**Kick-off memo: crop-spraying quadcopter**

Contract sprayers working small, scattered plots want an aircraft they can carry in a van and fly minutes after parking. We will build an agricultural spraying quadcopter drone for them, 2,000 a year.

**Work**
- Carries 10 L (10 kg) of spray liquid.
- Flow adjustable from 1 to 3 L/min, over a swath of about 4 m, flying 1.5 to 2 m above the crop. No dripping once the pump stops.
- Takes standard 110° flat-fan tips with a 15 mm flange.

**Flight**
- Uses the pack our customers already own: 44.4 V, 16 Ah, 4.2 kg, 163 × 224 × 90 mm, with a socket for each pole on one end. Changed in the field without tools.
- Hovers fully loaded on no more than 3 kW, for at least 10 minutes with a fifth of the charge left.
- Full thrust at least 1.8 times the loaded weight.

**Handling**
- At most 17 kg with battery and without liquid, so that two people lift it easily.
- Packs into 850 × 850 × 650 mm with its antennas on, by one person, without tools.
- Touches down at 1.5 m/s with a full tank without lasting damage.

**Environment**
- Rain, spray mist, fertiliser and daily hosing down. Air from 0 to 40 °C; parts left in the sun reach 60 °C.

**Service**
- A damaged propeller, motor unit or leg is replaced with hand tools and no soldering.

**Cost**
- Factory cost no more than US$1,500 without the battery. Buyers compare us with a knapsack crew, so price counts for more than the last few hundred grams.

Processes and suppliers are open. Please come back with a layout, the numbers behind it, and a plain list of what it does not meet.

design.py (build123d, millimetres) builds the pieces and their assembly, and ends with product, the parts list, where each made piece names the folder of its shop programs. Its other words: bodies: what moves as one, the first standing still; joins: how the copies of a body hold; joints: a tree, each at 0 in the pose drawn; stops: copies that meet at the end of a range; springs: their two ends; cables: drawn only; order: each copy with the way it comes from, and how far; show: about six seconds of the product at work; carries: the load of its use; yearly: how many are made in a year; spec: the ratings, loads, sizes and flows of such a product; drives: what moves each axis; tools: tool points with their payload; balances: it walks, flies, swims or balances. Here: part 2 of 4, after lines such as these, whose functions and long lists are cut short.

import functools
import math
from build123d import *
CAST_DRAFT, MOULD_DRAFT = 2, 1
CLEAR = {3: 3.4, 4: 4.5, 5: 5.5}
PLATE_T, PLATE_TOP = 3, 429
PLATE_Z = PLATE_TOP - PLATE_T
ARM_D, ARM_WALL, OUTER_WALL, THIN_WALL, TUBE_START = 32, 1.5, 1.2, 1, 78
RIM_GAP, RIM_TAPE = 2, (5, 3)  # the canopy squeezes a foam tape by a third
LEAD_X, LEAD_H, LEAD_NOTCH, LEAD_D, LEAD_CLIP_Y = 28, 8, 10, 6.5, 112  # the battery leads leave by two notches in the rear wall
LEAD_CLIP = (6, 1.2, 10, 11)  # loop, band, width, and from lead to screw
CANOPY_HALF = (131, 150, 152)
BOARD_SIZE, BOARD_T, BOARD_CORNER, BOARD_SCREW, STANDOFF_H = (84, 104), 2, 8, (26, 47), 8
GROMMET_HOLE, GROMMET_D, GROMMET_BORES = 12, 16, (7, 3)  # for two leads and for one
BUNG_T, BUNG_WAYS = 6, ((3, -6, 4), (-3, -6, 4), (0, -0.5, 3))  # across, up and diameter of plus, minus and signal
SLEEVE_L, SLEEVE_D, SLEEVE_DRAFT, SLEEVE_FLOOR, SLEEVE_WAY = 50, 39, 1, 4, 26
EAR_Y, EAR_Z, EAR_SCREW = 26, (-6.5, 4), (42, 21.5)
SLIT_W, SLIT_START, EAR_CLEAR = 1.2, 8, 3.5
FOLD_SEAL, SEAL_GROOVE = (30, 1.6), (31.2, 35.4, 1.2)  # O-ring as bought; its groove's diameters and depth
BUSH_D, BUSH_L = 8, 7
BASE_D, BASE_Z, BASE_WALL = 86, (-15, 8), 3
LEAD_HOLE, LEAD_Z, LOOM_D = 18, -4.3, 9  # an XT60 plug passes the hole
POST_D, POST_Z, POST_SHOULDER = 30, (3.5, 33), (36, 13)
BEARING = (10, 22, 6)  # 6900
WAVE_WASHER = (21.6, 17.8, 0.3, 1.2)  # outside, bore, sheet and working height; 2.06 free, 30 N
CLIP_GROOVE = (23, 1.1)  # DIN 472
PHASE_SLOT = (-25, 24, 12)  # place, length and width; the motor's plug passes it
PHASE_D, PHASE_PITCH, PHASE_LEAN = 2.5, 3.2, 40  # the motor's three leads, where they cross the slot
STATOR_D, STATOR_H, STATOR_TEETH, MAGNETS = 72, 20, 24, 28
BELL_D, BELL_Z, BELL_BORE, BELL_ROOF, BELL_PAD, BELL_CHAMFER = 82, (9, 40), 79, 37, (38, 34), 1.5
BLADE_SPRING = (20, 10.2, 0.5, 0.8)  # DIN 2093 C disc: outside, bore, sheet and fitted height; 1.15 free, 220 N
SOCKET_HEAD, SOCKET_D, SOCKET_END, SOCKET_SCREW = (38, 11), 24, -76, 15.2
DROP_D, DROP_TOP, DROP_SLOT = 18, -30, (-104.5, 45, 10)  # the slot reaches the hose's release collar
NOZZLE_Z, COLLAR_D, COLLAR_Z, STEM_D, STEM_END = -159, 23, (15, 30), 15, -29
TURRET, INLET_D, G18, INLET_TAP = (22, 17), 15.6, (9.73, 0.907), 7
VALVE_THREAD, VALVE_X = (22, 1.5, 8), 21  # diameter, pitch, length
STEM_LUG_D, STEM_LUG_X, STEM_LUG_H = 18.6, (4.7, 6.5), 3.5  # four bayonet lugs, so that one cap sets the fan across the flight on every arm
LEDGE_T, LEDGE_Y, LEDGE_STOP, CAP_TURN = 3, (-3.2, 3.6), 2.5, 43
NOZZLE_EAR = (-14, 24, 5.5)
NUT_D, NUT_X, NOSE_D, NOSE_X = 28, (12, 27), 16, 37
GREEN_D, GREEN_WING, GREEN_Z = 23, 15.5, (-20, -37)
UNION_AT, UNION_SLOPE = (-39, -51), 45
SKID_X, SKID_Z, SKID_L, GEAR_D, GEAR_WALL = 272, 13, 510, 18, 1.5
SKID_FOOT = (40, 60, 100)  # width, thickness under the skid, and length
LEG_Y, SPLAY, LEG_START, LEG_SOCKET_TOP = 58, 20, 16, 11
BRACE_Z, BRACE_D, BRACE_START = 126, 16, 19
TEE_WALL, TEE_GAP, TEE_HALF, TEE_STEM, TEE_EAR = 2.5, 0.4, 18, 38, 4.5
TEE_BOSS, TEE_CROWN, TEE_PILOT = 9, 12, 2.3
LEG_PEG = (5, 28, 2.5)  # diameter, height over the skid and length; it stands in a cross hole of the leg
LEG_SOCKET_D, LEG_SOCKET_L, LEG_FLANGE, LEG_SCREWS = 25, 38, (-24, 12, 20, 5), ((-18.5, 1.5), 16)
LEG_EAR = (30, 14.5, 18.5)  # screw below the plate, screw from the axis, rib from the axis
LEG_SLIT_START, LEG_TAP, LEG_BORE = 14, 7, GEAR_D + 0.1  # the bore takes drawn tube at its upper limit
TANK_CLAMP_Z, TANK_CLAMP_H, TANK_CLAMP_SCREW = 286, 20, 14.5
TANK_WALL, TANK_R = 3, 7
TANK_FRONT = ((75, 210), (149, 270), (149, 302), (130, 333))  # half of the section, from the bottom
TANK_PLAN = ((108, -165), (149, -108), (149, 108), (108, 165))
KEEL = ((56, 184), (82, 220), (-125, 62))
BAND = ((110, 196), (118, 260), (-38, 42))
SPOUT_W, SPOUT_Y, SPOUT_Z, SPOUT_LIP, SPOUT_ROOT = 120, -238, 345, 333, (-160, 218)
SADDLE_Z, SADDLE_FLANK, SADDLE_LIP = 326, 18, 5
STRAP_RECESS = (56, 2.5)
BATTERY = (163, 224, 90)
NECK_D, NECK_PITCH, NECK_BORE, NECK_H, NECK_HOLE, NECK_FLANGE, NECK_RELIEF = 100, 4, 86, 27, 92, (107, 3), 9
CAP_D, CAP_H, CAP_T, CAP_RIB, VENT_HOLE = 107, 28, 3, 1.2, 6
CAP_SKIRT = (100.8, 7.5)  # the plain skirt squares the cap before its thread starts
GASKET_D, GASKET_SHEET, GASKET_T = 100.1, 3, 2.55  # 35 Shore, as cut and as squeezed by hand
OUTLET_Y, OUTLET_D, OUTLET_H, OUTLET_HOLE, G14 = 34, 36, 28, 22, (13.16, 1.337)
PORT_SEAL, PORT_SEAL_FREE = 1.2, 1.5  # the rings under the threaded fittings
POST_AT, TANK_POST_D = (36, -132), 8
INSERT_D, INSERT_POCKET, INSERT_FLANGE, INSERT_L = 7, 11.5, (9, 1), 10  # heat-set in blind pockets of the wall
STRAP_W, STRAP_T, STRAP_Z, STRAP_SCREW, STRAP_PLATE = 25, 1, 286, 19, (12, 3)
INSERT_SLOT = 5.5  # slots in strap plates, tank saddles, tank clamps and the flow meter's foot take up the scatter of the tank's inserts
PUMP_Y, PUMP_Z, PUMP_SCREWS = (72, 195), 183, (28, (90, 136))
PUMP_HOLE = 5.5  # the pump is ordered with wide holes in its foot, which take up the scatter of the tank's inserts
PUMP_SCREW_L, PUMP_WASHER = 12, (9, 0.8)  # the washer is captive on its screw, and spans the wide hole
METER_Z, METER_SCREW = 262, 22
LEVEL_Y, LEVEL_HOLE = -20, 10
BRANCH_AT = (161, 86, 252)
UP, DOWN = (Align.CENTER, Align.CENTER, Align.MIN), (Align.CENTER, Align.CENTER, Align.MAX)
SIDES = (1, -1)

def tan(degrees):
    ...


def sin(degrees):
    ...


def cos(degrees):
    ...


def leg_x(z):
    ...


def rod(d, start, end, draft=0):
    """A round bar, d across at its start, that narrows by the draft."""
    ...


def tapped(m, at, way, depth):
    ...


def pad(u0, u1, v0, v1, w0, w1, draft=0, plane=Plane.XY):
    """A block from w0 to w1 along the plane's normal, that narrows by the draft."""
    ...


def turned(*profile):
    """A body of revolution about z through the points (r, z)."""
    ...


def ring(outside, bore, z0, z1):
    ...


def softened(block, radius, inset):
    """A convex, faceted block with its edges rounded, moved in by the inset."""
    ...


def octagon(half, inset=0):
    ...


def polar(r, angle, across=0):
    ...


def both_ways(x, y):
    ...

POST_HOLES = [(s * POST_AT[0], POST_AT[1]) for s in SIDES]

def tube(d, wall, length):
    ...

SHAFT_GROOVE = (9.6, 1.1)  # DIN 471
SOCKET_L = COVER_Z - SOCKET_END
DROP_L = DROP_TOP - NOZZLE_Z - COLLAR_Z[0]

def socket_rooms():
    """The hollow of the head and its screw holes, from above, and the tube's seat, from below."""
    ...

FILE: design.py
def make_drop_socket():
    head, depth = SOCKET_HEAD
    with BuildPart() as socket:
        add(rod(head, (0, 0, 0), (0, 0, -depth), MOULD_DRAFT))
        add(rod(SOCKET_D + 0.4, (0, 0, -depth), (0, 0, -SOCKET_L), 0.6))
        add(socket_rooms(), mode=Mode.SUBTRACT)
    return socket.part


def make_drop_tube():
    with BuildPart() as drop:
        add(tube(DROP_D, THIN_WALL, DROP_L))
        with BuildSketch(Plane.YZ):
            with Locations((0, DROP_SLOT[0] - DROP_TOP + DROP_L)):
                SlotOverall(*DROP_SLOT[1:], rotation=90)  # the hose enters here
        extrude(amount=-DROP_D, mode=Mode.SUBTRACT)
    return drop.part


SEAT_BACK, CHAMBER_D, FEED_Z, STEM_BORE = 1.5, 17, 6, 10.4  # the valve's seat lies behind the rim


def nozzle_cores():
    """The hollows that the three slides form: valve chamber, inlet and outlet."""
    chamber = rod(CHAMBER_D, (VALVE_X, 0, 0), (10, 0, 0), 1) - rod(8, (10, 0, 0), (VALVE_X - SEAT_BACK, 0, 0), 3)
    valve = chamber + rod(4.2, (VALVE_X, 0, 0), (-4, 0, 0), 0.5) + rod(3, (10.5, 0, FEED_Z), (0, 0, FEED_Z), 0.5)
    collar = rod(DROP_D - 0.3, (0, 0, COLLAR_Z[1]), (0, 0, COLLAR_Z[0] + 0.3), 0.5) + pad(-20, -8, -0.8, 0.8, COLLAR_Z[1], COLLAR_Z[0] + 2, 0.5)
    inlet = collar + rod(G18[0] - 0.75, (0, 0, COLLAR_Z[0] + 1), (0, 0, FEED_Z - 1.7), 0.5)
    outlet = rod(STEM_BORE, (0, 0, STEM_END), (0, 0, -8), 0.5) + rod(3.6, (0, 0, -9), (0, 0, 0), 0.5)
    return valve, inlet, outlet


def make_nozzle_body(cast=False):
    """The liquid comes down the collar, crosses to the ring round the valve's seat, and leaves through the seat and the stem."""
    x, z, ear = NOZZLE_EAR
    with BuildPart() as body:
        for s in SIDES:
            add(rod(TURRET[0], (0, 0, 0), (0, s * TURRET[1] / 2, 0), MOULD_DRAFT))
            add(rod(TURRET[0] - 4.6, (0, s * TURRET[1] / 2, 0), (0, s * 1.2, 0), MOULD_DRAFT), mode=Mode.SUBTRACT)
            add(rod(8.4, (x, 0, z), (x, s * ear, z), MOULD_DRAFT))
        add(rod(COLLAR_D, (0, 0, COLLAR_Z[0] - 2.5), (0, 0, COLLAR_Z[1])))
        add(rod(INLET_D, (0, 0, 2), (0, 0, COLLAR_Z[0])))
        add(rod(STEM_D, (0, 0, STEM_END), (0, 0, -5.5)))
        add(rod(8, (0, 0, -6), (0, 0, 3)))
        lug_z = GREEN_Z[0] - LEDGE_T
        for a, b in both_ways(1, 1):
            add(pad(*sorted((a * STEM_LUG_X[0], a * STEM_LUG_X[1])), lug_z - STEM_LUG_H, lug_z, -b * 2, -b * 9, 0.5, Plane.XZ) & rod(STEM_LUG_D, (0, 0, STEM_END), (0, 0, 0)))
        add(rod(9, (-6.5, 0, 0), (9, 0, 0)))
        add(rod(VALVE_THREAD[0] - 2.4, (7.5, 0, 0), (VALVE_X, 0, 0)))
        add(rod(VALVE_THREAD[0], (VALVE_X - VALVE_THREAD[2], 0, 0), (VALVE_X - 1, 0, 0)))
        add(rod(VALVE_THREAD[0], (VALVE_X - 1, 0, 0), (VALVE_X, 0, 0), 45))
        add(nozzle_cores(), mode=Mode.SUBTRACT)
        add(rod(CLEAR[3], (x, -ear, z), (x, ear, z)), mode=Mode.SUBTRACT)
        if not cast:
            add(rod(DROP_D, (0, 0, COLLAR_Z[0]), (0, 0, COLLAR_Z[1])), mode=Mode.SUBTRACT)
            add(rod(G18[0], (0, 0, COLLAR_Z[0] - INLET_TAP), (0, 0, COLLAR_Z[0])), mode=Mode.SUBTRACT)  # G1/8 port
    return body.part


# The valve opens at 0.45 bar and lifts to a post in its nut; the nut squeezes the diaphragm's rim by a fifth
DIAPHRAGM_T, VALVE_SPRING, VALVE_SPRING_FREE, VALVE_LIFT = 1, (8, 0.7, 10.5), 15, 2
PLUNGER = (9, 3, 5)  # diameter, spring's shoulder, spigot's end


def threaded_cup(bore, depth):
    """The inside of a moulded nut: before tapping, a drafted hole at the thread's core."""
    return rod(bore, (0, 0, 0), (0, 0, depth), 0.5)


NUT_DEPTH = VALVE_X + 0.8 * DIAPHRAGM_T - NUT_X[0]


def nut_room(cast):
    bore, floor, stop = VALVE_THREAD[0], NOSE_X - NUT_X[0] - 2.5, VALVE_X + PLUNGER[2] + VALVE_LIFT - NUT_X[0]
    cup = threaded_cup(bore - 2, NUT_DEPTH) if cast else rod(bore, (0, 0, 0), (0, 0, NUT_DEPTH))
    behind = turned((0, NUT_DEPTH), (CHAMBER_D / 2, NUT_DEPTH), (6, NUT_DEPTH + 2.5), (5.8, floor), (2.9, floor), (2.7, stop), (0, stop))
    return cup + behind + rod(2, (0, 0, 0), (0, 0, NOSE_X - NUT_X[0]), 0.5)


def make_valve_nut(cast=False):
    """Holds the diaphragm's rim and its spring; own z from the open end."""
    with BuildPart() as nut:
        with BuildSketch() as outline:
            RegularPolygon(NUT_D / 2 - 0.5, 8, major_radius=False, rotation=22.5)
            fillet(outline.vertices(), 3)
        extrude(amount=NUT_DEPTH + 3, taper=MOULD_DRAFT)
        add(rod(NOSE_D + 0.6, (0, 0, NUT_DEPTH), (0, 0, NOSE_X - NUT_X[0]), MOULD_DRAFT))
        fillet(nut.edges().group_by(Axis.Z)[-1], 2)
        add(nut_room(cast), mode=Mode.SUBTRACT)
    return nut.part


def make_valve_spring():
    return tube(*VALVE_SPRING)


TIP_FLANGE, TIP_NOSE, TIP_GASKET = (15, 2), (12, 8), 1.5  # flat-fan tips have a 15 mm flange, and flats 8 across that key them
GREEN_BORE, GREEN_DEPTH, GREEN_L = STEM_LUG_D + 0.7, GREEN_Z[0] - STEM_END + TIP_GASKET + TIP_FLANGE[1], GREEN_Z[0] - GREEN_Z[1]


def green_ledge():
    """A bayonet ledge with its ramp and its stop, and the window in the cap's floor through which it is moulded."""
    (y0, y1), r0, lean = LEDGE_Y, STEM_D / 2 + 0.2, GREEN_L * tan(0.5)
    seat, window = (turned((r0, 0), (r1, 0), (r1 + lean, GREEN_L), (r0 - lean, GREEN_L)) & pad(0, GREEN_D, y0, y1, 0, GREEN_L, -0.5) for r1 in (GREEN_BORE / 2 + 0.3, GREEN_BORE / 2))
    with BuildPart() as ledge:
        with BuildSketch(Plane.YZ):
            Polygon((y0 - 1, 0), (y1 + 1, 0), (y1 + 1, LEDGE_T + STEM_LUG_H), (LEDGE_STOP + 0.1, LEDGE_T + STEM_LUG_H), (LEDGE_STOP, LEDGE_T), (y0 + 1.6, LEDGE_T), (y0 - 1, LEDGE_T - 1.1), align=None)
        extrude(amount=GREEN_D / 2)
        add(seat, mode=Mode.INTERSECT)
    return ledge.part, window - ledge.part


def green_room():
    """What the core forms: the bore less the ledges and their windows, and the keyed hole for the tip."""
    d, flats = (size + 0.2 for size in TIP_NOSE)
    with BuildPart() as room:
        add(rod(GREEN_BORE, (0, 0, 0), (0, 0, GREEN_DEPTH), 0.5))
        add(rod(d + 0.1, (0, 0, GREEN_DEPTH), (0, 0, GREEN_L), 0.5) & pad(-d, d, -flats / 2 - 0.05, flats / 2 + 0.05, GREEN_DEPTH, GREEN_L, 0.5))
        add([part.rotate(Axis.Z, a) for part in green_ledge() for a in range(0, 360, 90)], mode=Mode.SUBTRACT)
    return room.part


def make_nozzle_cap():
    """The winged quick-turn cap that holds and aims the tip; own z from the open end."""
    with BuildPart() as cap:
        add(rod(GREEN_D, (0, 0, 0), (0, 0, GREEN_L - 1.5), MOULD_DRAFT))
        add(rod(GREEN_D - 6, (0, 0, GREEN_L - 1.5), (0, 0, GREEN_L), 20))
        add(pad(-GREEN_WING, GREEN_WING, -1.5, 1.5, 0, 12, 1.5))
        add(pad(-1.5, 1.5, -13.5, 13.5, 0, 9, 1.5))
        add(green_room(), mode=Mode.SUBTRACT)
        add([green_ledge()[1].rotate(Axis.Z, a) for a in range(0, 360, 90)], mode=Mode.SUBTRACT)
    return cap.part


# ---------------------------------------------------------------- landing gear

LEG_AXIS_L = (PLATE_Z - SKID_Z) / cos(SPLAY)
LEG_L = math.floor(LEG_AXIS_L - LEG_START - LEG_SOCKET_TOP)
BRACE_L = math.floor(2 * (leg_x(BRACE_Z) - BRACE_START))
PLATE_FACE = Plane((0, 0, 0), (cos(SPLAY), 0, -sin(SPLAY)), (sin(SPLAY), 0, cos(SPLAY)))  # the plate, seen from the leg's socket


LEG_HOLE = (LEG_PEG[0] + 0.2, LEG_AXIS_L - LEG_SOCKET_TOP - LEG_PEG[1])


def make_leg():
    """Legs and skids are 7075: they spring back from a loaded landing at 1.5 m/s."""
    d, z = LEG_HOLE
    with BuildPart() as leg:
        add(tube(GEAR_D, GEAR_WALL, LEG_L))
        add(rod(d, (-GEAR_D, 0, z), (GEAR_D, 0, z)), mode=Mode.SUBTRACT)
    return leg.part


def make_skid():
    return tube(GEAR_D, GEAR_WALL, SKID_L)


def make_brace():
    return tube(BRACE_D, THIN_WALL, BRACE_L)


def make_skid_foot():
    """Yields 30 mm on hard ground. Own z runs out along the skid, y points up."""
    width, thick, length = SKID_FOOT
    with BuildPart() as foot:
        with BuildSketch() as section:
            Circle(width / 2)
            Rectangle(width, GEAR_D / 2 + thick, align=(Align.CENTER, Align.MAX))
            fillet(section.vertices().group_by(Axis.Y)[0], 5)
            Circle(GEAR_D / 2 + 0.05, mode=Mode.SUBTRACT)
        extrude(amount=length)
    return foot.part


def leg_ear_screw(s):
    return Location((EAR_Z[1] - LEG_EAR[0] * tan(SLEEVE_DRAFT), s * LEG_EAR[1], -LEG_EAR[0]), (0, 90 + SLEEVE_DRAFT, 0))


def leg_socket_pins():
    return [rod(4.6, (-3.1, s * 11.6, 3), (-3.1, s * 11.6, -22), 1.7) for s in SIDES]


def make_leg_socket(cast=False):
    """Own z runs up the leg and x outward; the flange lies on the plate."""
    x0, x1, half, t = LEG_FLANGE
    with BuildPart() as socket:
        add(pad(x0 - 0.5, x1, -half - 0.5, half + 0.5, 12, -20, CAST_DRAFT))
        split(bisect_by=PLATE_FACE.offset(-t))
        add(rod(LEG_SOCKET_D + 0.4, (0, 0, 6), (0, 0, -LEG_SOCKET_L), SLEEVE_DRAFT) & pad(-20, x1 - 1.5, -20, 20, 12, -2, CAST_DRAFT))
        add(rod(LEG_SOCKET_D, (0, 0, -2), (0, 0, -LEG_SOCKET_L), SLEEVE_DRAFT))
        add(pad(*EAR_Z, -LEG_EAR[2], LEG_EAR[2], 0, 3 - LEG_SOCKET_L, SLEEVE_DRAFT))
        split(bisect_by=PLATE_FACE, keep=Keep.BOTTOM)
        add(rod(GEAR_D - 0.6, (0, 0, -LEG_SOCKET_L), (0, 0, -LEG_SOCKET_TOP - 0.4), 1.9), mode=Mode.SUBTRACT)
        add(rod(13, (0, 0, -LEG_SOCKET_TOP - 1), (0, 0, 6), 2.5), mode=Mode.SUBTRACT)
        add(leg_socket_pins(), mode=Mode.SUBTRACT)
        if cast:
            return socket.part
        add(rod(LEG_BORE, (0, 0, -LEG_SOCKET_L), (0, 0, -LEG_SOCKET_TOP)), mode=Mode.SUBTRACT)
        add(pad(-SLIT_W / 2, SLIT_W / 2, -25, 25, -LEG_SOCKET_L - 1, -LEG_SLIT_START), mode=Mode.SUBTRACT)
        for s in SIDES:
            with Locations(leg_ear_screw(s)):
                Cylinder(CLEAR[3] / 2, 2 * EAR_CLEAR + 0.4, mode=Mode.SUBTRACT)
                Cylinder(3 / 2, 13, align=DOWN, mode=Mode.SUBTRACT)
            for x in LEG_SCREWS[0]:
                add(tapped(3, PLATE_FACE.from_local_coords((x, s * LEG_SCREWS[1], 0)), -PLATE_FACE.z_dir, LEG_TAP), mode=Mode.SUBTRACT)
    return socket.part


def tee_screws(stem, start, lean):
    """Two screws in ears at the stem's mouth, and one between the two tubes."""
    return [polar(TEE_STEM - 5, 90 + lean, s * (stem / 2 + 5.2)) for s in SIDES] + [polar((start + GEAR_D / 2 / cos(lean)) / 2, 90 + lean)]


def tee_room(stem, start, lean):
    way = Vector(*polar(1, 90 + lean), 0)
    seat = rod(stem, way * (start - 1), way * (TEE_STEM + 2)) & Rot(0, 0, lean) * pad(-20, 20, start - 0.3, 60, -1, 12, MOULD_DRAFT)
    x, y = tee_screws(stem, start, lean)[2]
    hollow = (rod(stem - 2, (0, 0, 0), way * (start + 1)) & pad(-30, 30, GEAR_D / 2 + 1.5, 60, -1, 12, MOULD_DRAFT)) - rod(6.4, (x, y, 12), (x, y, -2), MOULD_DRAFT)  # cores out the corner
    return [rod(GEAR_D, (-TEE_HALF - 2, 0, 0), (TEE_HALF + 2, 0, 0)), seat + hollow]


def tee_barrels(stem, lean):
    way = Vector(*polar(1, 90 + lean), 0)
    return [rod(GEAR_D + 2 * TEE_WALL, (-TEE_HALF - 1, 0, 0), (TEE_HALF + 1, 0, 0)) & pad(-TEE_HALF, TEE_HALF, -20, 20, TEE_GAP, 15, MOULD_DRAFT),
            rod(stem + 2 * TEE_WALL - 0.4, (0, 0, 0), way * (TEE_STEM + 1)) & Rot(0, 0, lean) * pad(-20, 20, -5, TEE_STEM, TEE_GAP, 15, MOULD_DRAFT)]


def tee_pins(stem, start, lean, base):
    tops = [TEE_BOSS if base else TEE_EAR] * 2 + [TEE_CROWN]
    return [rod((TEE_PILOT if base else CLEAR[3]) + 0.1, (x, y, 0), (x, y, top), 0.55) for (x, y), top in zip(tee_screws(stem, start, lean), tops)]


def tee_half(stem, start, lean, base, peg=False):
    """Half of a clamp tee: one tube runs along x, the other ends in the stem; z = 0 is their plane. The screws form their threads in the base."""
    screws = tee_screws(stem, start, lean)
    with BuildPart() as tee:
        add(tee_barrels(stem, lean))
        for x, y in screws[:2]:
            add(rod(7.6, (x, y, TEE_GAP), (x, y, TEE_BOSS if base else TEE_EAR), MOULD_DRAFT))
        add(rod(7, (*screws[2], TEE_GAP + 1), (*screws[2], TEE_CROWN), MOULD_DRAFT))
        add([*tee_room(stem, start, lean), *tee_pins(stem, start, lean, base)], mode=Mode.SUBTRACT)
        if peg:
            d, y, length = LEG_PEG
            add(rod(d, (0, y, stem / 2 + 0.5), (0, y, stem / 2 - length), MOULD_DRAFT))
    return tee.part


SKID_TEE, BRACE_TEE = (GEAR_D, LEG_START), (BRACE_D, BRACE_START)


def make_skid_tee_base():
    return tee_half(*SKID_TEE, 0, True, peg=True)


def make_skid_tee_cap():
    return tee_half(*SKID_TEE, 0, False, peg=True)


def make_brace_tee_base():
    return tee_half(*BRACE_TEE, SPLAY, True)


def make_brace_tee_cap():
    return tee_half(*BRACE_TEE, -SPLAY, False)


SADDLE_REACH = leg_x(TANK_CLAMP_Z) - TANK_FRONT[1][0] - INSERT_FLANGE[1]
CLAMP_CAP_H = 8
LEG_FACE = Plane((0, 0, 0), (cos(SPLAY), 0, -sin(SPLAY)), (sin(SPLAY), 0, cos(SPLAY)))  # holds the leg's axis, seen from a tank clamp


def clamp_bore():
    return rod(GEAR_D, LEG_FACE.x_dir * -20, LEG_FACE.x_dir * 20)


def clamp_pins(way, reach):
    """The cores of the two screw slots, which widen from the ends of the bosses toward the parting."""
    start, draft = 4, 0.5
    wider = 2 * (start + reach) * tan(draft)
    with BuildPart() as pins:
        with BuildSketch(Plane((0, 0, -way * start), (0, 1, 0), (0, 0, way))):
            with Locations((TANK_CLAMP_SCREW, 0), (-TANK_CLAMP_SCREW, 0)):
                SlotOverall(INSERT_SLOT + wider, CLEAR[4] + wider)
        extrude(amount=start + reach, taper=draft)
    return pins.part.solids()


def clamp_outline(way):
    return pad(-TANK_CLAMP_H / 2, TANK_CLAMP_H / 2, -20, 20, -way * 5, way * 20, MOULD_DRAFT)


def tank_clamp(way, reach):
    """Half of a clamp that hangs the tank on a leg. Own z is level and points outward, x points up."""
    with BuildPart() as clamp:
        add(rod(GEAR_D + 2 * TEE_WALL + 0.6, LEG_FACE.x_dir * -20, LEG_FACE.x_dir * 20) & clamp_outline(way))
        for s in SIDES:
            add(rod(9.6, (0, s * TANK_CLAMP_SCREW, -way * 4), (0, s * TANK_CLAMP_SCREW, way * reach), 0.6))
        if way < 0:
            add(pad(-1.5, 1.5, -TANK_CLAMP_SCREW, TANK_CLAMP_SCREW, -2, 1 - reach, 0.6))
        split(bisect_by=LEG_FACE.offset(way * TEE_GAP), keep=Keep.TOP if way > 0 else Keep.BOTTOM)
        add(clamp_bore(), mode=Mode.SUBTRACT)
        add(clamp_pins(way, reach), mode=Mode.SUBTRACT)
    return clamp.part


def make_tank_saddle():
    return tank_clamp(-1, SADDLE_REACH)


def make_tank_clamp():
    return tank_clamp(1, CLAMP_CAP_H)


# ---------------------------------------------------------------- tank

TANK_X, TANK_BOTTOM, TANK_TOP, TANK_REAR, KEEL_Z = TANK_FRONT[1][0], TANK_FRONT[0][1], TANK_FRONT[-1][1], TANK_PLAN[-1][1], KEEL[0][1]
SIDE_INSERTS = [((s * TANK_X, y, z), (s, 0, 0)) for s in SIDES for y, z in [(a * LEG_Y + b * TANK_CLAMP_SCREW, TANK_CLAMP_Z) for a in SIDES for b in SIDES] + [(b * STRAP_SCREW, STRAP_Z) for b in SIDES]]
PUMP_INSERTS = [((s * PUMP_SCREWS[0], y, TANK_BOTTOM), (0, 0, -1)) for s in SIDES for y in PUMP_SCREWS[1]]
METER_INSERTS = [((s * METER_SCREW, TANK_REAR, METER_Z), (0, 1, 0)) for s in SIDES]
INSERTS = SIDE_INSERTS + PUMP_INSERTS + METER_INSERTS + [((x, y, TANK_TOP), (0, 0, 1)) for x, y in POST_HOLES]
TANK_PORTS = [((0, OUTLET_Y, KEEL_Z), (0, 0, -1), OUTLET_HOLE), ((0, LEVEL_Y, KEEL_Z), (0, 0, -1), LEVEL_HOLE)]


def prism(half, plane):
    """An outline, given by its right half, drawn far out to both sides of the plane."""
    with BuildPart() as bar:
        with BuildSketch(plane):
            Polygon(*half, *[(-u, v) for u, v in reversed(half)], align=None)
        extrude(amount=400, both=True)
    return bar.part

@functools.cache
def tank_body(inset=0):
    hull = prism(TANK_FRONT, Plane.XZ) & prism(TANK_PLAN, Plane.XY)
    hull = hull.split(Plane((0, TANK_PLAN[0][1], 240), z_dir=(0, 2, 1)))
    hull = hull.split(Plane((0, TANK_REAR, 305), z_dir=(0, -1, -1))).split(Plane((0, TANK_REAR, 236), z_dir=(0, -2, 1)))
    keel = prism(KEEL[:2], Plane.XZ) & pad(-120, 120, *KEEL[2], KEEL_Z - 5, 260, -12)
    band = prism(BAND[:2], Plane.XZ) & pad(-140, 140, *BAND[2], BAND[0][1] - 5, 270, -8)
    r = SPOUT_W / 2
    nose = [(r * sin(a) / cos(7.5), SPOUT_Y - r * cos(a) / cos(7.5)) for a in (7.5, 22.5, 37.5, 52.5, 67.5, 82.5)]
    spout = prism([*nose, (r, -118)], Plane.XY) & pad(-80, 80, -320, -100, SPOUT_ROOT[1], SPOUT_Z)
    spout = spout.split(Plane((0, *SPOUT_ROOT), z_dir=(0, SPOUT_LIP - SPOUT_ROOT[1], SPOUT_ROOT[0] - SPOUT_Y + r)))
    spout = spout.split(Plane((0, SPOUT_Y + r, SPOUT_Z), z_dir=(0, -1, -2)))
    with BuildPart() as body:
        for block in (hull, keel, band, spout):
            add(softened(block, TANK_R, inset))
        w, half, lip = BATTERY[0] / 2 + 0.5, BATTERY[1] / 2 + 3, SADDLE_Z + SADDLE_LIP
        # The battery's pocket, with 18 degree flanks all round; the pack is lifted over the rear one and drawn out
        seats = [pad(-w, w, -half, half, SADDLE_Z, lip + 40, -SADDLE_FLANK), pad(-200, 200, -half - 1, 220, lip, lip + 40, -SADDLE_FLANK)]
        (x0, z0), (x1, z1) = TANK_FRONT[2:]
        for s in SIDES:  # the strap lies in a recess of each shoulder
            slope = Plane((s * (x0 + x1) / 2, 0, (z0 + z1) / 2), (0, 1, 0), (s * (z1 - z0), 0, x0 - x1))
            seats.append(pad(-STRAP_RECESS[0] / 2, STRAP_RECESS[0] / 2, -40, 40, -STRAP_RECESS[1], 12, -55, slope))
        for seat in seats:
            add(softened(seat, 3.5, -inset), mode=Mode.SUBTRACT)
    return body.part


def insert_cover():
    """The wall where it closes over an insert's pocket, so that no fixing pierces the tank; own z points out of the tank."""
    r = INSERT_D / 2 + TANK_WALL
    with BuildPart() as cover:
        add(turned((0, -1), (r + 1, -1), (r + 1, -TANK_WALL), (r, -TANK_WALL - 1), (r, -INSERT_POCKET - TANK_WALL), (0, -INSERT_POCKET - TANK_WALL)))
        fillet(cover.edges().filter_by(GeomType.CIRCLE).sort_by(Axis.Z)[0], TANK_WALL)
    return cover.part


def make_tank():
    seats = [Plane(at, z_dir=way).location for at, way in INSERTS]
    with BuildPart() as tank:
        add(tank_body())
        add(tank_body(TANK_WALL), mode=Mode.SUBTRACT)
        add([seat * insert_cover() for seat in seats])
        add([seat * rod(INSERT_D, (0, 0, 1), (0, 0, -INSERT_POCKET)) for seat in seats], mode=Mode.SUBTRACT)
        holes = [*TANK_PORTS, ((0, SPOUT_Y, SPOUT_Z), (0, 0, 1), NECK_HOLE)]
        add([rod(d, Vector(at) + Vector(way), Vector(at) - Vector(way) * (TANK_WALL + 1)) for at, way, d in holes], mode=Mode.SUBTRACT)
    return tank.part


NECK_ROOT = NECK_D - 1.3 * NECK_PITCH


def make_filler_neck(cast=False):
    """Spin-welded into the spout; the thread is turned on it."""
    r, bore, flange = NECK_D / 2, NECK_BORE / 2, NECK_FLANGE[1]
    with BuildPart() as neck:
        add(turned((bore + 0.1, -TANK_WALL), (NECK_HOLE / 2 - 0.1, -TANK_WALL), (NECK_HOLE / 2, 0), (NECK_FLANGE[0] / 2, 0), (NECK_FLANGE[0] / 2 - 0.04, flange),
                   *([(r + 0.7, flange), (r + 0.3, NECK_H)] if cast else [(NECK_ROOT / 2, flange), (NECK_ROOT / 2, flange + NECK_RELIEF), (r, flange + NECK_RELIEF), (r, NECK_H - 2), (r - 2, NECK_H)]),
                   (bore + 2.2, NECK_H), (bore + 1.9, 3), (bore + 0.2, 0)))
    return neck.part


CAP_DEPTH = CAP_H - CAP_T


def cap_room(cast):
    vent = rod(VENT_HOLE, (0, 0, 0), (0, 0, CAP_H))
    return (threaded_cup(NECK_D - 1.1 * NECK_PITCH, CAP_DEPTH) if cast else rod(NECK_D, (0, 0, 0), (0, 0, CAP_DEPTH))) + threaded_cup(*CAP_SKIRT) + vent


def make_tank_cap(cast=False):
    """Own z from the open end."""
    r = CAP_D / 2 + CAP_RIB - 2.2
    with BuildPart() as cap:
        add(rod(CAP_D, (0, 0, 0), (0, 0, CAP_H), MOULD_DRAFT))
        fillet(cap.edges().group_by(Axis.Z)[-1], 3)
        add([rod(4.4, (*polar(r, a), 0), (*polar(r, a), CAP_H - 4), 1.5) for a in range(15, 360, 30)])
        add(cap_room(cast), mode=Mode.SUBTRACT)
    return cap.part


def make_cap_gasket():
    return ring(GASKET_D, NECK_BORE, 0, GASKET_SHEET)


OUTLET_PROFILE = ((OUTLET_HOLE / 2, -TANK_WALL), (OUTLET_HOLE / 2, 0), (OUTLET_D / 2, 0), (OUTLET_D / 2, OUTLET_H - 9), (OUTLET_D / 2 - 4, OUTLET_H))
OUTLET_TAP, OUTLET_BORE = 12, 11.8


def make_outlet_boss():
    """Spin-welded under the sump, tapped G1/4; own z points down."""
    with BuildPart() as boss:
        add(turned((OUTLET_BORE / 2, -TANK_WALL), *OUTLET_PROFILE, (G14[0] / 2, OUTLET_H), (G14[0] / 2, OUTLET_H - OUTLET_TAP), (OUTLET_BORE / 2, OUTLET_H - OUTLET_TAP)))
    return boss.part


TANK_POST_L = PLATE_Z - TANK_TOP - INSERT_FLANGE[1]
POST_STUD, POST_RELIEF, POST_TAP, TOMMY_HOLE = 10, 1.5, 10, (2.5, 6)


def make_tank_post():
    r = TANK_POST_D / 2
    with BuildPart() as post:
        add(turned((0, -POST_STUD), (1.5, -POST_STUD), (2, 0.5 - POST_STUD), (2, -POST_RELIEF), (1.5, -POST_RELIEF), (1.5, 0), (r, 0), (r, TANK_POST_L), (0, TANK_POST_L)))
        add(tapped(4, (0, 0, TANK_POST_L), (0, 0, -1), POST_TAP), mode=Mode.SUBTRACT)
        add(rod(TOMMY_HOLE[0], (-r, 0, TOMMY_HOLE[1]), (r, 0, TOMMY_HOLE[1])), mode=Mode.SUBTRACT)  # for the pin that screws it in
    return post.part


def make_strap_plate():
    with BuildPart() as plate:
        with BuildSketch():
            SlotCenterToCenter(2 * STRAP_SCREW, STRAP_PLATE[0])
            with Locations((STRAP_SCREW, 0), (-STRAP_SCREW, 0)):
                SlotOverall(INSERT_SLOT, CLEAR[4], mode=Mode.SUBTRACT)
        extrude(amount=STRAP_PLATE[1])
    return plate.part


# ---------------------------------------------------------------- bought: fasteners

SCREW_HEADS = {"ISO4762": {3: (5.5, 3, 2.5), 4: (7, 4, 3)}, "ISO7380": {3: (5.7, 1.65, 2), 4: (7.6, 2.2, 2.5)}}


def hexagon(flats, z0, z1):
    with BuildPart() as bar:
        with BuildSketch(Plane.XY.offset(z0)):
            RegularPolygon(flats / 2, 6, major_radius=False)
        extrude(amount=z1 - z0)
    return bar.part


def make_tapping_screw(length):
    with BuildPart() as screw:
        add(turned((0, -length), (0.3, -length), (1.45, 2.3 - length), (1.45, 0), (2.75, 0), (2.75, 1.4), (1.8, 2.4), (0, 2.4)))
        add([pad(-1.5, 1.5, -0.3, 0.3, 2.4, 1.1, 10), pad(-0.3, 0.3, -1.5, 1.5, 2.4, 1.1, 10)], mode=Mode.SUBTRACT)
    return screw.part


@functools.cache
def make_screw(code):
    standard, size = code.split()
    if standard == "TAPPING":
        return make_tapping_screw(int(size.split("x")[1]))
    m, length = (int(v) for v in size[1:].split("x"))
    head, high, key = SCREW_HEADS[standard][m]
    r = head / 2
    crown = [(r, 0.9 * high), (0.9 * r, high)] if standard == "ISO4762" else [(r, 0.15 * high), (0.91 * r, 0.4 * high), (0.41 * r, high)]
    with BuildPart() as screw:
        add(turned((0, -length), (0.38 * m, -length), (m / 2, 0.12 * m - length), (m / 2, 0), (r, 0), *crown, (0, high)))
        add(hexagon(key, 0.45 * high, high), mode=Mode.SUBTRACT)
    return screw.part


def make_locknut(m):
    flats, metal, high = {3: (5.5, 2.4, 4), 4: (7, 3.2, 5), 5: (8, 4.7, 6.2)}[m]
    with BuildPart() as nut:
        add(hexagon(flats, 0, metal))
        add(turned((0, metal), (0.47 * flats, metal), (0.4 * flats, high), (0, high)))
        Hole(m / 2)
    return nut.part


def make_shoulder_screw(length):  # ISO 7379
    with BuildPart() as screw:
        add(turned((0, -9.5), (2, -9.5), (2.5, -9), (2.5, -2.4), (1.93, -2.4), (1.93, 0), (2.8, 0), (2.99, 0.2), (2.99, length), (5, length), (5, length + 4.1), (4.6, length + 4.5), (0, length + 4.5)))
        add(hexagon(3, length + 2.1, length + 4.5), mode=Mode.SUBTRACT)
    return screw.part


def make_washer(bore, outside, t):
    return ring(outside, bore, 0, t)


def make_pump_screw():  # ISO 10644
    """Own origin under the captive washer."""
    outside, t = PUMP_WASHER
    with BuildPart() as screw:
        Cylinder(outside / 2, t, align=UP)
        with Locations((0, 0, t)):
            add(make_screw(f"ISO4762 M4x{PUMP_SCREW_L}"))
    return screw.part


def make_dowel(d, length):
    with BuildPart() as pin:
        Cylinder(d / 2, length, align=UP)
        chamfer(pin.edges().filter_by(GeomType.CIRCLE), 0.4)
    return pin.part


def make_thumb_screw():
    head, disc, high, collar, length = 12, 2.5, 7.5, 6, 6
    with BuildPart() as screw:
        with Locations((0, 0, high)):
            Cylinder(head / 2, disc, align=DOWN)
        chamfer(screw.edges().filter_by(GeomType.CIRCLE), 0.3)
        with Locations((0, 0, high - disc / 2)), PolarLocations(head / 2, 34):
            Box(0.6, 0.6, disc, rotation=(0, 0, 45), mode=Mode.SUBTRACT)  # straight knurl
        add(turned((0, -length), (1.2, -length), (1.5, 0.3 - length), (1.5, 0), (collar / 2, 0), (collar / 2, high - 1), (0, high - 1)))
    return screw.part


def make_disc_spring():
    outside, bore, t, high = BLADE_SPRING
    return turned((bore / 2, high - t), (outside / 2, 0), (outside / 2, t), (bore / 2, high))


def make_wave_washer():
    outside, bore, t, high = WAVE_WASHER
    rims = [Edge.make_spline([(*polar(d / 2, a), (high - t) * (1 + cos(3 * a)) / 2) for a in range(0, 360, 10)], periodic=True) for d in (bore, outside)]
    with BuildPart() as washer:
        extrude(Face.make_surface_from_curves(*rims), amount=t, dir=(0, 0, 1))
    return washer.part


def make_fold_seal():
    """Keeps spray out of the arm, and holds the shut fold against the latch's hook."""
    bore, cord = SEAL_GROOVE[0] - 0.2, FOLD_SEAL[1]  # as it sits, stretched on the groove's inner wall
    with BuildPart() as seal:
        Torus((bore + cord) / 2, cord / 2)
    return seal.part


def make_fold_bush():
    return turned((3.02, -BUSH_L + 1), (BUSH_D / 2, -BUSH_L + 1), (BUSH_D / 2, 0), (6, 0), (6, 1), (3.02, 1))


def make_clinch_nut():
    return turned((1.5, -0.9), (2.1, -0.9), (2.1, 0), (3.15, 0), (3.15, 1.5), (1.5, 1.5))


def make_standoff():
    with BuildPart() as standoff:
        Cylinder(3.245, STANDOFF_H, align=UP)
        chamfer(standoff.edges().filter_by(GeomType.CIRCLE), 0.44)
        add(hexagon(5.5, 0, STANDOFF_H).rotate(Axis.Z, 30), mode=Mode.INTERSECT)
        Hole(3 / 2)
    return standoff.part


def make_tank_insert():
    """Its opposed knurls stand 0.2 proud and are melted into the pocket; what is screwed on bears on its head, not on the plastic."""
    r, (flange, t) = INSERT_D / 2, INSERT_FLANGE
    return turned((2, -INSERT_L), (r - 0.4, -INSERT_L), (r, 1 - INSERT_L), (r, 0), (flange / 2, 0), (flange / 2, t), (2, t))


def make_cap_vent():
    """A duckbill: its lips open inward as the pump draws, and shut against a splash."""
    r, root, end = VENT_HOLE / 2, -CAP_T - 2.5, -CAP_T - 9
    with BuildPart() as vent:
        add(turned((1.5, 1), (5, 1), (5.5, 0), (r + 0.2, 0), (r + 0.2, -CAP_T), (r + 0.6, -CAP_T), (r - 0.6, root), (1.5, root)))
        for d, lips, mode in ((VENT_HOLE - 1.2, 0.6, Mode.ADD), (3, 0.1, Mode.SUBTRACT)):
            add(rod(d, (0, 0, root), (0, 0, end)) & prism(((lips, end), (d / 2 + 0.2, root)), Plane.XZ), mode=mode)
    return vent.part


def make_rim_tape():
    width, t = RIM_TAPE
    with BuildPart() as tape:
        with BuildSketch():
            Polygon(*octagon(CANOPY_HALF, -0.7), align=None)
            Polygon(*octagon(CANOPY_HALF, width - 0.7), align=None, mode=Mode.SUBTRACT)
        extrude(amount=t)
    return tape.part


def make_lead_grommet():
    """Slides into a notch of the canopy, whose wall stands between its flanges; own z runs along the lead."""
    with BuildPart() as grommet:
        for r, z0, z1 in ((LEAD_NOTCH + 0.9, -1.7, 1.7), (LEAD_NOTCH + 2.5, 1.7, 3.2), (LEAD_NOTCH + 2.5, -3.2, -1.7)):
            with BuildSketch(Plane.XY.offset(z0)):
                Circle(r)
                Rectangle(2 * r, r, align=(Align.CENTER, Align.MAX))
                split(bisect_by=Plane.XZ.offset(LEAD_H - RIM_GAP), keep=Keep.BOTTOM)
                Circle(LEAD_D / 2, mode=Mode.SUBTRACT)
            extrude(amount=z1 - z0)
    return grommet.part


def make_lead_clip():
    """A P-clip, drawn shut: the lead runs along y, the screw stands at +x."""
    loop, t, width, screw = LEAD_CLIP
    with BuildPart() as clip:
        with BuildSketch(Plane.XZ):
            with Locations((0, loop / 2 + t)):
                Circle(loop / 2 + t)
            Rectangle(screw + 5, 2 * t, align=(Align.MIN, Align.MIN))
            with Locations((0, loop / 2 + t)):
                Circle(loop / 2, mode=Mode.SUBTRACT)
        extrude(amount=width / 2, both=True)
        with Locations((screw, 0)):
            Hole(2.2)
    return clip.part


def make_grommet(d):
    """Slit to go round its leads, and pushed in from above; a conical lip snaps out under the plate."""
    bore, r, flange = d / 2, GROMMET_HOLE / 2, GROMMET_D / 2
    return turned((bore, 1.4), (bore + 0.6, 2), (flange - 0.6, 2), (flange, 1.4), (flange, 0), (r, 0), (r, -PLATE_T), (r + 0.5, -PLATE_T), (r - 0.8, -PLATE_T - 2.5), (bore + 0.4, -PLATE_T - 2.5), (bore, -PLATE_T - 2))


def make_tube_bung():
    with BuildPart() as bung:
        with BuildSketch():
            Circle(ARM_D / 2 - ARM_WALL + 0.9)
            for x, y, d in BUNG_WAYS:
                with Locations((x, y)):
                    Circle(d / 2, mode=Mode.SUBTRACT)
        extrude(amount=BUNG_T)
    return bung.part


HOSE_D, SUCTION_D, HOSE_WALL, HOSE_IN, HOSE_GRIP = 8, 12, 1.5, 10, 0.1


def alongside(d, line):
    """How far a tied hose or lead lies from its tube's axis."""
    return (d + line) / 2 + 0.5


HOSE_UNDER = -alongside(ARM_D, HOSE_D)


def tied_band(d, line, width, t):
    """Drawn round a tube and a hose or lead; the tube runs along own z, the other lies toward -y."""
    apart = alongside(d, line)
    with BuildPart() as loop:
        for grow, mode in ((t, Mode.ADD), (0, Mode.SUBTRACT)):
            with BuildSketch():
                big, small = d / 2 + grow, line / 2 + 0.5 + grow
                lean = math.degrees(math.asin((big - small) / apart))
                Circle(big)
                with Locations((0, -apart)):
                    Circle(small)
                Polygon(*[(s * r * cos(lean), y - r * sin(lean)) for s, r, y in ((1, big, 0), (-1, big, 0), (-1, small, -apart), (1, small, -apart))], align=None)
            extrude(amount=width / 2, both=True, mode=mode)
    return loop.part


def make_cable_tie(d, line, width):
    t = width / 3
    with BuildPart() as tie:
        add(tied_band(d, line, width, t))
        with Locations((0, -alongside(d, line) - line / 2 - 0.5 - 2.5 * t)):
            Box(5 * t, 4 * t, 5 * t)
    return tie.part


def make_blade_strap():
    """As wound for flight, in four layers round tube and hose; for transport it ties both folded blades to the tube."""
    return tied_band(ARM_D, HOSE_D + 2, STRAP_W, 4 * STRAP_T)


# ---------------------------------------------------------------- bought: motor

def make_bearing_inner():
    return ring(13.8, BEARING[0], 0, BEARING[2])


def make_bearing_outer():
    return turned((7, 0.3), (9.2, 0.3), (9.2, 0), (11, 0), (11, 6), (9.2, 6), (9.2, 5.7), (7, 5.7))


def make_shaft_circlip():
    with BuildPart() as clip:
        with BuildSketch():
            with Locations((0, 0.36)):
                Circle(6.24)
            with Locations((0, -5.4)):
                Rectangle(8.4, 4)
            Circle(SHAFT_GROOVE[0] / 2, mode=Mode.SUBTRACT)
            Rectangle(2.4, 9, align=(Align.CENTER, Align.MAX), mode=Mode.SUBTRACT)
            with Locations((2.7, -6), (-2.7, -6)):
                Circle(0.75, mode=Mode.SUBTRACT)
        extrude(amount=1)
    return clip.part


def make_bore_circlip():
    with BuildPart() as clip:
        with BuildSketch():
            Circle(CLIP_GROOVE[0] / 2)
            with Locations((0, -0.5)):
                Circle(9.5, mode=Mode.SUBTRACT)
            with Locations((0, -9.4)):
                Rectangle(13, 4)
            Circle(CLIP_GROOVE[0] / 2, mode=Mode.INTERSECT)
            Rectangle(5.1, 13, align=(Align.CENTER, Align.MAX), mode=Mode.SUBTRACT)
            with Locations((4.5, -8.9), (-4.5, -8.9)):
                Circle(0.9, mode=Mode.SUBTRACT)
        extrude(amount=1)
    return clip.part


def make_stator():
    with BuildPart() as core:
        with BuildSketch():
            Circle(22.5)
            with PolarLocations(28, STATOR_TEETH):
                Rectangle(13, 3)
            with PolarLocations(STATOR_D / 2 - 0.95, STATOR_TEETH):
                Rectangle(1.5, 7.4)
            Circle((POST_D + 0.05) / 2, mode=Mode.SUBTRACT)
        extrude(amount=STATOR_H)
    return core.part


def make_windings():
    with BuildPart() as coils:
        with BuildSketch(Plane.YZ.offset(23)):
            with Locations((0, STATOR_H / 2)):
                RectangleRounded(5.8, STATOR_H + 5, 2.4)
                Rectangle(3, STATOR_H, mode=Mode.SUBTRACT)
        coil = extrude(amount=11, mode=Mode.PRIVATE)
        add([coil.rotate(Axis.Z, k * 360 / STATOR_TEETH) for k in range(STATOR_TEETH)])
        add(ring(48, 40, -2.2, -0.6))  # the links between the coils
    return coils.part


def make_magnet_ring():
    with BuildPart() as rotor:
        with BuildSketch():
            Circle((BELL_BORE - 0.05) / 2)
            Circle(BELL_BORE / 2 - 1.3, mode=Mode.SUBTRACT)
            with PolarLocations(STATOR_D / 2 + 1.45, MAGNETS):
                Rectangle(2.1, 6.8)
        extrude(amount=STATOR_H + 1)
    return rotor.part


def make_speed_controller():
    with BuildPart() as unit:
        with BuildSketch():
            RectangleRounded(56, 21, 2)
            RectangleRounded(22, 60, 2)
            Circle(28)
            with Locations((0, SOCKET_SCREW), (0, -SOCKET_SCREW)):
                Circle(4.6, mode=Mode.SUBTRACT)
        extrude(amount=CONTROLLER_T)
        with Locations(*[(x, -24, CONTROLLER_T) for x in (-7, 0, 7)]):
            Box(5, 6, 1.5, align=UP)  # transistors
        add([rod(10, (x, -13, 8.6), (x, 9, 8.6)) for x in (11, 21.5)])  # capacitors
        add([place * make_power_socket(size) for size, place in POD_SOCKETS.values()])
    return unit.part


def make_lead_bush():
    r, bore = LEAD_HOLE / 2 + 0.25, LOOM_D / 2
    return turned((bore, 0.5), (bore + 0.5, 1), (r + 1.2, 1), (r + 1.2, 0), (r, 0), (r, -5.5), (r - 1, -7), (bore, -7))


def make_phase_seal():
    """Sealant that fills the deck's slot round the motor's leads, and keeps the water in the bell off the plugs."""
    with BuildPart() as seal:
        with BuildSketch():
            SlotOverall(*PHASE_SLOT[1:], rotation=90)
        extrude(amount=BASE_WALL / 2, both=True)
        with BuildSketch(Plane.XY.rotated((-PHASE_LEAN, 0, 0))):
            with GridLocations(PHASE_PITCH, 0, 3, 1):
                Circle(PHASE_D / 2)
        extrude(amount=2 * BASE_WALL, both=True, mode=Mode.SUBTRACT)
    return seal.part


def make_arm_lamp():
    with BuildPart() as lamp:
        with Locations((-2, 0, -1.8)):
            Box(30, 20, 9.2, align=DOWN)
        fillet(lamp.edges(), 3)
        add(pad(-4, 9, -6, 6, 0, -3))
    return lamp.part


# ---------------------------------------------------------------- bought: spray circuit

def make_diaphragm():
    return ring(20, PLUNGER[0], 0, DIAPHRAGM_T)


def make_diaphragm_pad():
    """The diaphragm's rubber middle, which the spring presses into the seat; the pump's pressure lifts it."""
    return rod(PLUNGER[0], (0, 0, -SEAT_BACK - 0.15), (0, 0, DIAPHRAGM_T))


def make_valve_plunger():
    """The spring's seat, behind the diaphragm."""
    d, h, end = PLUNGER
    return turned((0, DIAPHRAGM_T), (d / 2, DIAPHRAGM_T), (d / 2, h), (3.1, h), (3.1, end), (0, end))


def make_spray_tip():
    (flange, t), (nose, flats) = TIP_FLANGE, TIP_NOSE
    with BuildPart() as tip:
        add(turned((2.8, 0), (flange / 2, 0), (flange / 2, t), (nose / 2, t), (nose / 2, 10), (4.5, 12), (0.6, 12), (0.6, 9.5), (2.8, 6)))
        add([pad(-nose, nose, *sorted((s * flats / 2, s * nose)), t, 12) for s in SIDES], mode=Mode.SUBTRACT)
        add(pad(-7, 7, -1, 1, 12, 10.6, 30), mode=Mode.SUBTRACT)  # the fan spreads across the flight
    return tip.part


def make_strainer():
    with BuildPart() as basket:
        add(turned((3, 0.2), (3.8, 0.2), (3.8, 18), (0, 18), (0, 17), (3, 17)))
        add([pad(-6, 6, -1.5, 1.5, 4, 15), pad(-1.5, 1.5, -6, 6, 4, 15)], mode=Mode.SUBTRACT)  # windows, covered with mesh
    return basket.part


def make_tip_gasket():
    """Its spigot is pushed into the stem, so the strainer stays there when the cap is off."""
    r, spigot, top = TIP_FLANGE[0] / 2, STEM_BORE / 2 + 0.1, TIP_GASKET + 0.2
    return turned((3.8, -0.2), (r, -0.2), (r, top), (spigot, top), (spigot, top + 1.5), (spigot - 0.5, top + 2), (3.8, top + 2))


PORT_L = 17


def push_in(ways, hose, reach):
    """The body of a push-in fitting, with a port along each of the ways."""
    with BuildPart() as body:
        Sphere(hose / 2 + 2.2)
        for way in map(Vector, ways):
            add([rod(hose + 4, (0, 0, 0), way * reach), rod(hose + 6.4, way * 6, way * reach)])
        for way in map(Vector, ways):
            add([rod(hose - 2 * HOSE_WALL, (0, 0, 0), way * reach), rod(hose - HOSE_GRIP, way * (reach - HOSE_IN), way * reach), rod(hose + 2, way * (reach - 4), way * reach)], mode=Mode.SUBTRACT)
        Sphere(hose / 2 - 1.2, mode=Mode.SUBTRACT)
    return body.part


UNION_WAYS, TEE_WAYS, BEND_WAYS = ((0, 0, 1), (0, 0, -1)), ((0, 1, 0), (0, -1, 0), (0, 0, 1)), ((0, -1, 0), (0, 0, 1))


def make_hose_union():
    return push_in(UNION_WAYS, HOSE_D, PORT_L)


def make_hose_tee():
    return push_in(TEE_WAYS, HOSE_D, PORT_L)


def make_hose_elbow():
    return push_in(BEND_WAYS, HOSE_D, PORT_L)


def make_release_collar(hose):
    r = hose / 2
    return turned((r + 0.1, -4), (r + 1, -4), (r + 1, 0.6), (r + 3.2, 0.6), (r + 3.2, 2.6), (r + 2.6, 3.2), (r + 0.1, 3.2))


INLET_H, INLET_THREAD = 18, 6


def make_inlet_fitting():
    """A round push-in stud, screwed in by a key through its mouth."""
    with BuildPart() as stud:
        add([rod(13.8, (0, 0, 0), (0, 0, INLET_H)), rod(G18[0], (0, 0, -INLET_THREAD), (0, 0, 0))])
        add([hexagon(5, -INLET_THREAD, INLET_H), rod(HOSE_D - HOSE_GRIP, (0, 0, INLET_H - HOSE_IN), (0, 0, INLET_H)), rod(HOSE_D + 2, (0, 0, INLET_H - 4), (0, 0, INLET_H))], mode=Mode.SUBTRACT)
    return stud.part


def make_port_seal(outside, bore):
    squeeze = (PORT_SEAL_FREE - PORT_SEAL) / 2
    return ring(outside, bore, -PORT_SEAL - squeeze, squeeze)


ELBOW_DROP, ELBOW_REACH, ELBOW_HEX, STUD_THREAD = 25, 26, 8, 10
OUTLET_Z, INLET_Z = KEEL_Z - OUTLET_H - PORT_SEAL, COLLAR_Z[0] + PORT_SEAL


def make_outlet_stud():
    return hexagon(17, 0, ELBOW_HEX) + rod(G14[0], (0, 0, 0), (0, 0, -STUD_THREAD)) + rod(11, (0, 0, 0), (0, 0, ELBOW_HEX + 6)) - rod(8.4, (0, 0, -STUD_THREAD), (0, 0, 20))


def make_outlet_elbow():
    with BuildPart() as body:
        add(push_in([(1, 0, 0)], SUCTION_D, ELBOW_REACH))
        add(rod(17.6, (0, 0, 2), (0, 0, ELBOW_DROP - ELBOW_HEX)) - rod(SUCTION_D - 2 * HOSE_WALL, (0, 0, 0), (20, 0, 0)))
        add([rod(8.4, (0, 0, 0), (0, 0, ELBOW_DROP)), rod(11, (0, 0, ELBOW_DROP - ELBOW_HEX - 6), (0, 0, ELBOW_DROP))], mode=Mode.SUBTRACT)
    return body.part


PUMP_PORT = (PUMP_Y[1] - 22, 38)  # along the pump, and from its axis


def make_pump():
    """Own origin on the motor's axis at the nose end; the foot lies above."""
    length, top = PUMP_Y[1] - PUMP_Y[0], TANK_BOTTOM - INSERT_FLANGE[1] - PUMP_Z
    port = PUMP_PORT[0] - PUMP_Y[0]
    with BuildPart() as pump:
        with Locations((0, length - 23, 0)):
            Box(46, 46, 46)
        fillet(pump.edges().filter_by(Axis.Y), 8)
        add([rod(46, (0, 0, 0), (0, 42, 0)), rod(38, (0, 42, 0), (0, length - 46, 0)), pad(-10, 10, 14, 80, 15, top)])
        add(pad(-PUMP_SCREWS[0] - 6, PUMP_SCREWS[0] + 6, PUMP_SCREWS[1][0] - PUMP_Y[0] - 6, PUMP_SCREWS[1][1] - PUMP_Y[0] + 6, top - 2, top))
        add([rod(16, (0, port, 0), (PUMP_PORT[1], port, 0)), rod(13, (0, port, 0), (-PUMP_PORT[1], port, 0))])
        add([rod(5.5, (x, length, z), (x, length + 2, z)) for x, z in both_ways(16, 16)])
        add([rod(41, (0, 3, 0), (0, 36, 0)), rod(8.1, (0, 36, 0), (0, 58, 0)), rod(22, (0, 58, 0), (0, 72, 0)), rod(6.5, (-40, port, 0), (40, port, 0)), rod(3, (0, 65, 0), (0, 65, -20))], mode=Mode.SUBTRACT)
        add([rod(d - HOSE_GRIP, (s * PUMP_PORT[1], port, 0), (s * (PUMP_PORT[1] - HOSE_IN), port, 0)) for s, d in zip(SIDES, (SUCTION_D, HOSE_D))], mode=Mode.SUBTRACT)
        add([rod(PUMP_HOLE, (at[0], at[1] - PUMP_Y[0], top - 3), (at[0], at[1] - PUMP_Y[0], top)) for at, way in PUMP_INSERTS], mode=Mode.SUBTRACT)
    return pump.part


def make_pump_rotor():
    return rod(39, (0, 4, 0), (0, 35.9, 0)) + rod(8, (0, 35, 0), (0, 60, 0)) + rod(16, (0, 58.1, 1.5), (0, 68, 1.5))


METER_PORT = (29, 10.5, 14)


def make_flow_meter():
    with BuildPart() as meter:
        with BuildSketch():
            SlotCenterToCenter(2 * METER_SCREW, 11)
            with Locations((METER_SCREW, 0), (-METER_SCREW, 0)):
                SlotOverall(INSERT_SLOT, CLEAR[4], mode=Mode.SUBTRACT)
        extrude(amount=2)
        Cylinder(17, 22, align=UP)
        x, y, z = METER_PORT
        add(rod(11, (-x, y, z), (x, y, z)))
        add([rod(5, (-x, y, z), (x, y, z)), *(rod(HOSE_D - HOSE_GRIP, (s * x, y, z), (s * (x - HOSE_IN), y, z)) for s in SIDES)], mode=Mode.SUBTRACT)
    return meter.part


def hose(d, *points):
    """A length of hose through points with their directions; each end runs straight in its fitting."""
    at, ways = [Vector(p[:3]) for p in points], [Vector(p[3:]).normalized() for p in points]
    with BuildPart() as length:
        with BuildLine() as path:
            Line(at[0], at[1])
            Spline(*at[1:-1], tangents=ways[1:-1])
            Line(at[-2], at[-1])
        with BuildSketch(Plane(at[0], z_dir=ways[0])):
            Circle(d / 2)
            Circle(d / 2 - HOSE_WALL, mode=Mode.SUBTRACT)
        sweep(path=path.wire())
    return length.part


def hose_end(at, way, outward=True, grip=HOSE_IN):
    """The straight end of a hose in a port whose mouth is at this point and looks along the way."""
    at, way = Vector(at), Vector(way).normalized()
    ends = [(*(at + way * along), *(way if outward else -way)) for along in (-grip, 4)]
    return ends if outward else ends[::-1]


def branch_port(sx, sy, way, outward=True):
    return hose_end((sx * BRANCH_AT[0], sy * BRANCH_AT[1] + way * PORT_L, BRANCH_AT[2]), (0, way, 0), outward)


METER_MOUTH = (METER_PORT[0], TANK_REAR + INSERT_FLANGE[1] + METER_PORT[2], METER_Z - METER_PORT[1])


def make_suction_hose():
    return hose(SUCTION_D, *hose_end((ELBOW_REACH, OUTLET_Y, OUTLET_Z - ELBOW_DROP), (1, 0, 0)), (125, 105, 152, 0, 1, 0.35), *hose_end((PUMP_PORT[1], PUMP_PORT[0], PUMP_Z), (1, 0, 0), False))


def make_pressure_hose():
    x, y, z = METER_MOUTH
    return hose(HOSE_D, *hose_end((-PUMP_PORT[1], PUMP_PORT[0], PUMP_Z), (-1, 0, 0)), (-78, 176, 216, 0, 0.1, 1), *hose_end((-x, y, z), (-1, 0, 0), False))


def make_feed_hose():
    return hose(HOSE_D, *hose_end(METER_MOUTH, (1, 0, 0)), (112, 174, BRANCH_AT[2], 1, -0.35, 0), *branch_port(1, 1, 1, False))


SIDE_HOSE_Y = BRANCH_AT[1] - PORT_L + HOSE_IN


def make_side_hose():
    return tube(HOSE_D, HOSE_WALL, 2 * SIDE_HOSE_Y)


def make_front_hose():
    return hose(HOSE_D, *branch_port(1, -1, -1), (108, -174, 231, -1, -0.45, -0.3), (0, -188, 216, -1, 0, 0), (-108, -174, 231, -1, 0.45, 0.3), *branch_port(-1, -1, -1, False))


def make_nozzle_hose():
    way = (cos(UNION_SLOPE), 0, -sin(UNION_SLOPE))
    return hose(HOSE_D, *hose_end(Vector(UNION_AT[0], 0, UNION_AT[1]) + Vector(way) * PORT_L, way), (-9, 0, -95, 0.5, 0, -1), *hose_end((0, 0, NOZZLE_Z + INLET_Z + INLET_H), (0, 0, 1), False))


def make_level_sensor():
    return turned((0, -15), (3.2, -11.8), (3.2, 1), (8, 1), (8, 2.5), (5, 3.2), (5, 5), (0, 5))


def make_sensor_sleeve():
    r = LEVEL_HOLE / 2 + 0.3
    return turned((3, -6), (r - 0.8, -6), (r + 0.4, -TANK_WALL), (r, -TANK_WALL), (r, 0), (8, 0), (8, 1), (3, 1))


# ---------------------------------------------------------------- bought: electrics

BATTERY_PLUG, PLUG_L = (12, BATTERY[1] / 2, 22), 26
POLES = (12, 10)  # the plus and the minus plug differ, so that neither fits the other socket


def make_battery():
    w, length, h = BATTERY
    with BuildPart() as pack:
        Box(w, length, h, align=UP)
        fillet(pack.edges(), 4)
        for x, y in both_ways(w / 2, length / 2):  # the case stands back between its corner guards
            add(pad(*sorted((x, x * 0.985)), -length / 2 + 22, length / 2 - 22, 14, h - 14), mode=Mode.SUBTRACT)
        add([pad(-44, 44, length / 2 + 8, length / 2 + 12, 42, 58), *(pad(x - 6, x + 6, length / 2, length / 2 + 8, 42, 58) for x in (38, -38))])  # handle
        x, y, z = BATTERY_PLUG
        add([rod(d, (s * x, y - 12, z), (s * x, y, z)) for s, d in zip(SIDES, POLES)], mode=Mode.SUBTRACT)  # sockets
    return pack.part


def make_battery_plug(d):
    return turned((0, -12), (d / 2 - 0.5, -12), (d / 2 + 0.02, -11.5), (d / 2 + 0.02, 0), (7, 0), (7, PLUG_L - 8), (4.5, PLUG_L), (0, PLUG_L))


STRAP_TOP = SADDLE_Z + BATTERY[2]


def make_battery_strap():
    """Each end passes behind a strap plate and is turned back on itself."""
    path = [(TANK_X, STRAP_Z - 7), (TANK_X, TANK_FRONT[2][1] + 1), (BATTERY[0] / 2 - 0.6, STRAP_TOP)]
    outside = [(TANK_X + 5, STRAP_Z - 7), (TANK_X + 5, STRAP_Z + 7), (TANK_X + 2, STRAP_Z + 12), (TANK_X + 2, path[1][1] + 0.5), (path[2][0] + STRAP_T, STRAP_TOP + STRAP_T)]
    with BuildPart() as strap:
        with BuildSketch(Plane.XZ):
            Polygon(*outside, *[(-x, z) for x, z in reversed(outside)], *[(-x, z) for x, z in path], *reversed(path), align=None)
            with Locations(*[(s * (TANK_X + STRAP_T + 1.5), STRAP_Z) for s in SIDES]):
                Rectangle(*STRAP_PLATE[::-1], mode=Mode.SUBTRACT)
        extrude(amount=STRAP_W / 2, both=True)
    return strap.part


def plug_outline(w, t):
    """The keyed section of an XT plug: the two cut corners, toward -x, mark its minus pole."""
    return [(w / 2, t / 2), (t / 3 - w / 2, t / 2), (-w / 2, t / 6), (-w / 2, -t / 6), (t / 3 - w / 2, -t / 2), (w / 2, -t / 2)]


def plug_block(w, t, z0, z1):
    with BuildPart() as block:
        with BuildSketch(Plane.XY.offset(z0)):
            Polygon(*plug_outline(w, t), align=None)
        extrude(amount=z1 - z0)
    return block.part


XT60, XT30, MR60, SIGNAL_PLUG = (16, 8, 12), (10, 5.2, 9), (20, 8, 12), (8, 5, 9)
CONTROLLER_T = 4

# The sockets lie flat on the speed controller; their leads are long enough to lower the cover and unplug it
POD_SOCKETS = {name: (size, Plane((x, y, CONTROLLER_T + size[1] / 2), (0, 1, 0), (way, 0, 0)).location)
               for name, size, x, y, way in (("Pod plug", XT60, -6, 0, -1), ("Phase plug", MR60, -14, 21, 1), ("Signal plug", SIGNAL_PLUG, -8, -14, -1))}


def make_power_socket(size):
    w, t, h = size
    return plug_block(w, t, 0, h) - plug_block(w - 2, t - 2, h / 2, h)
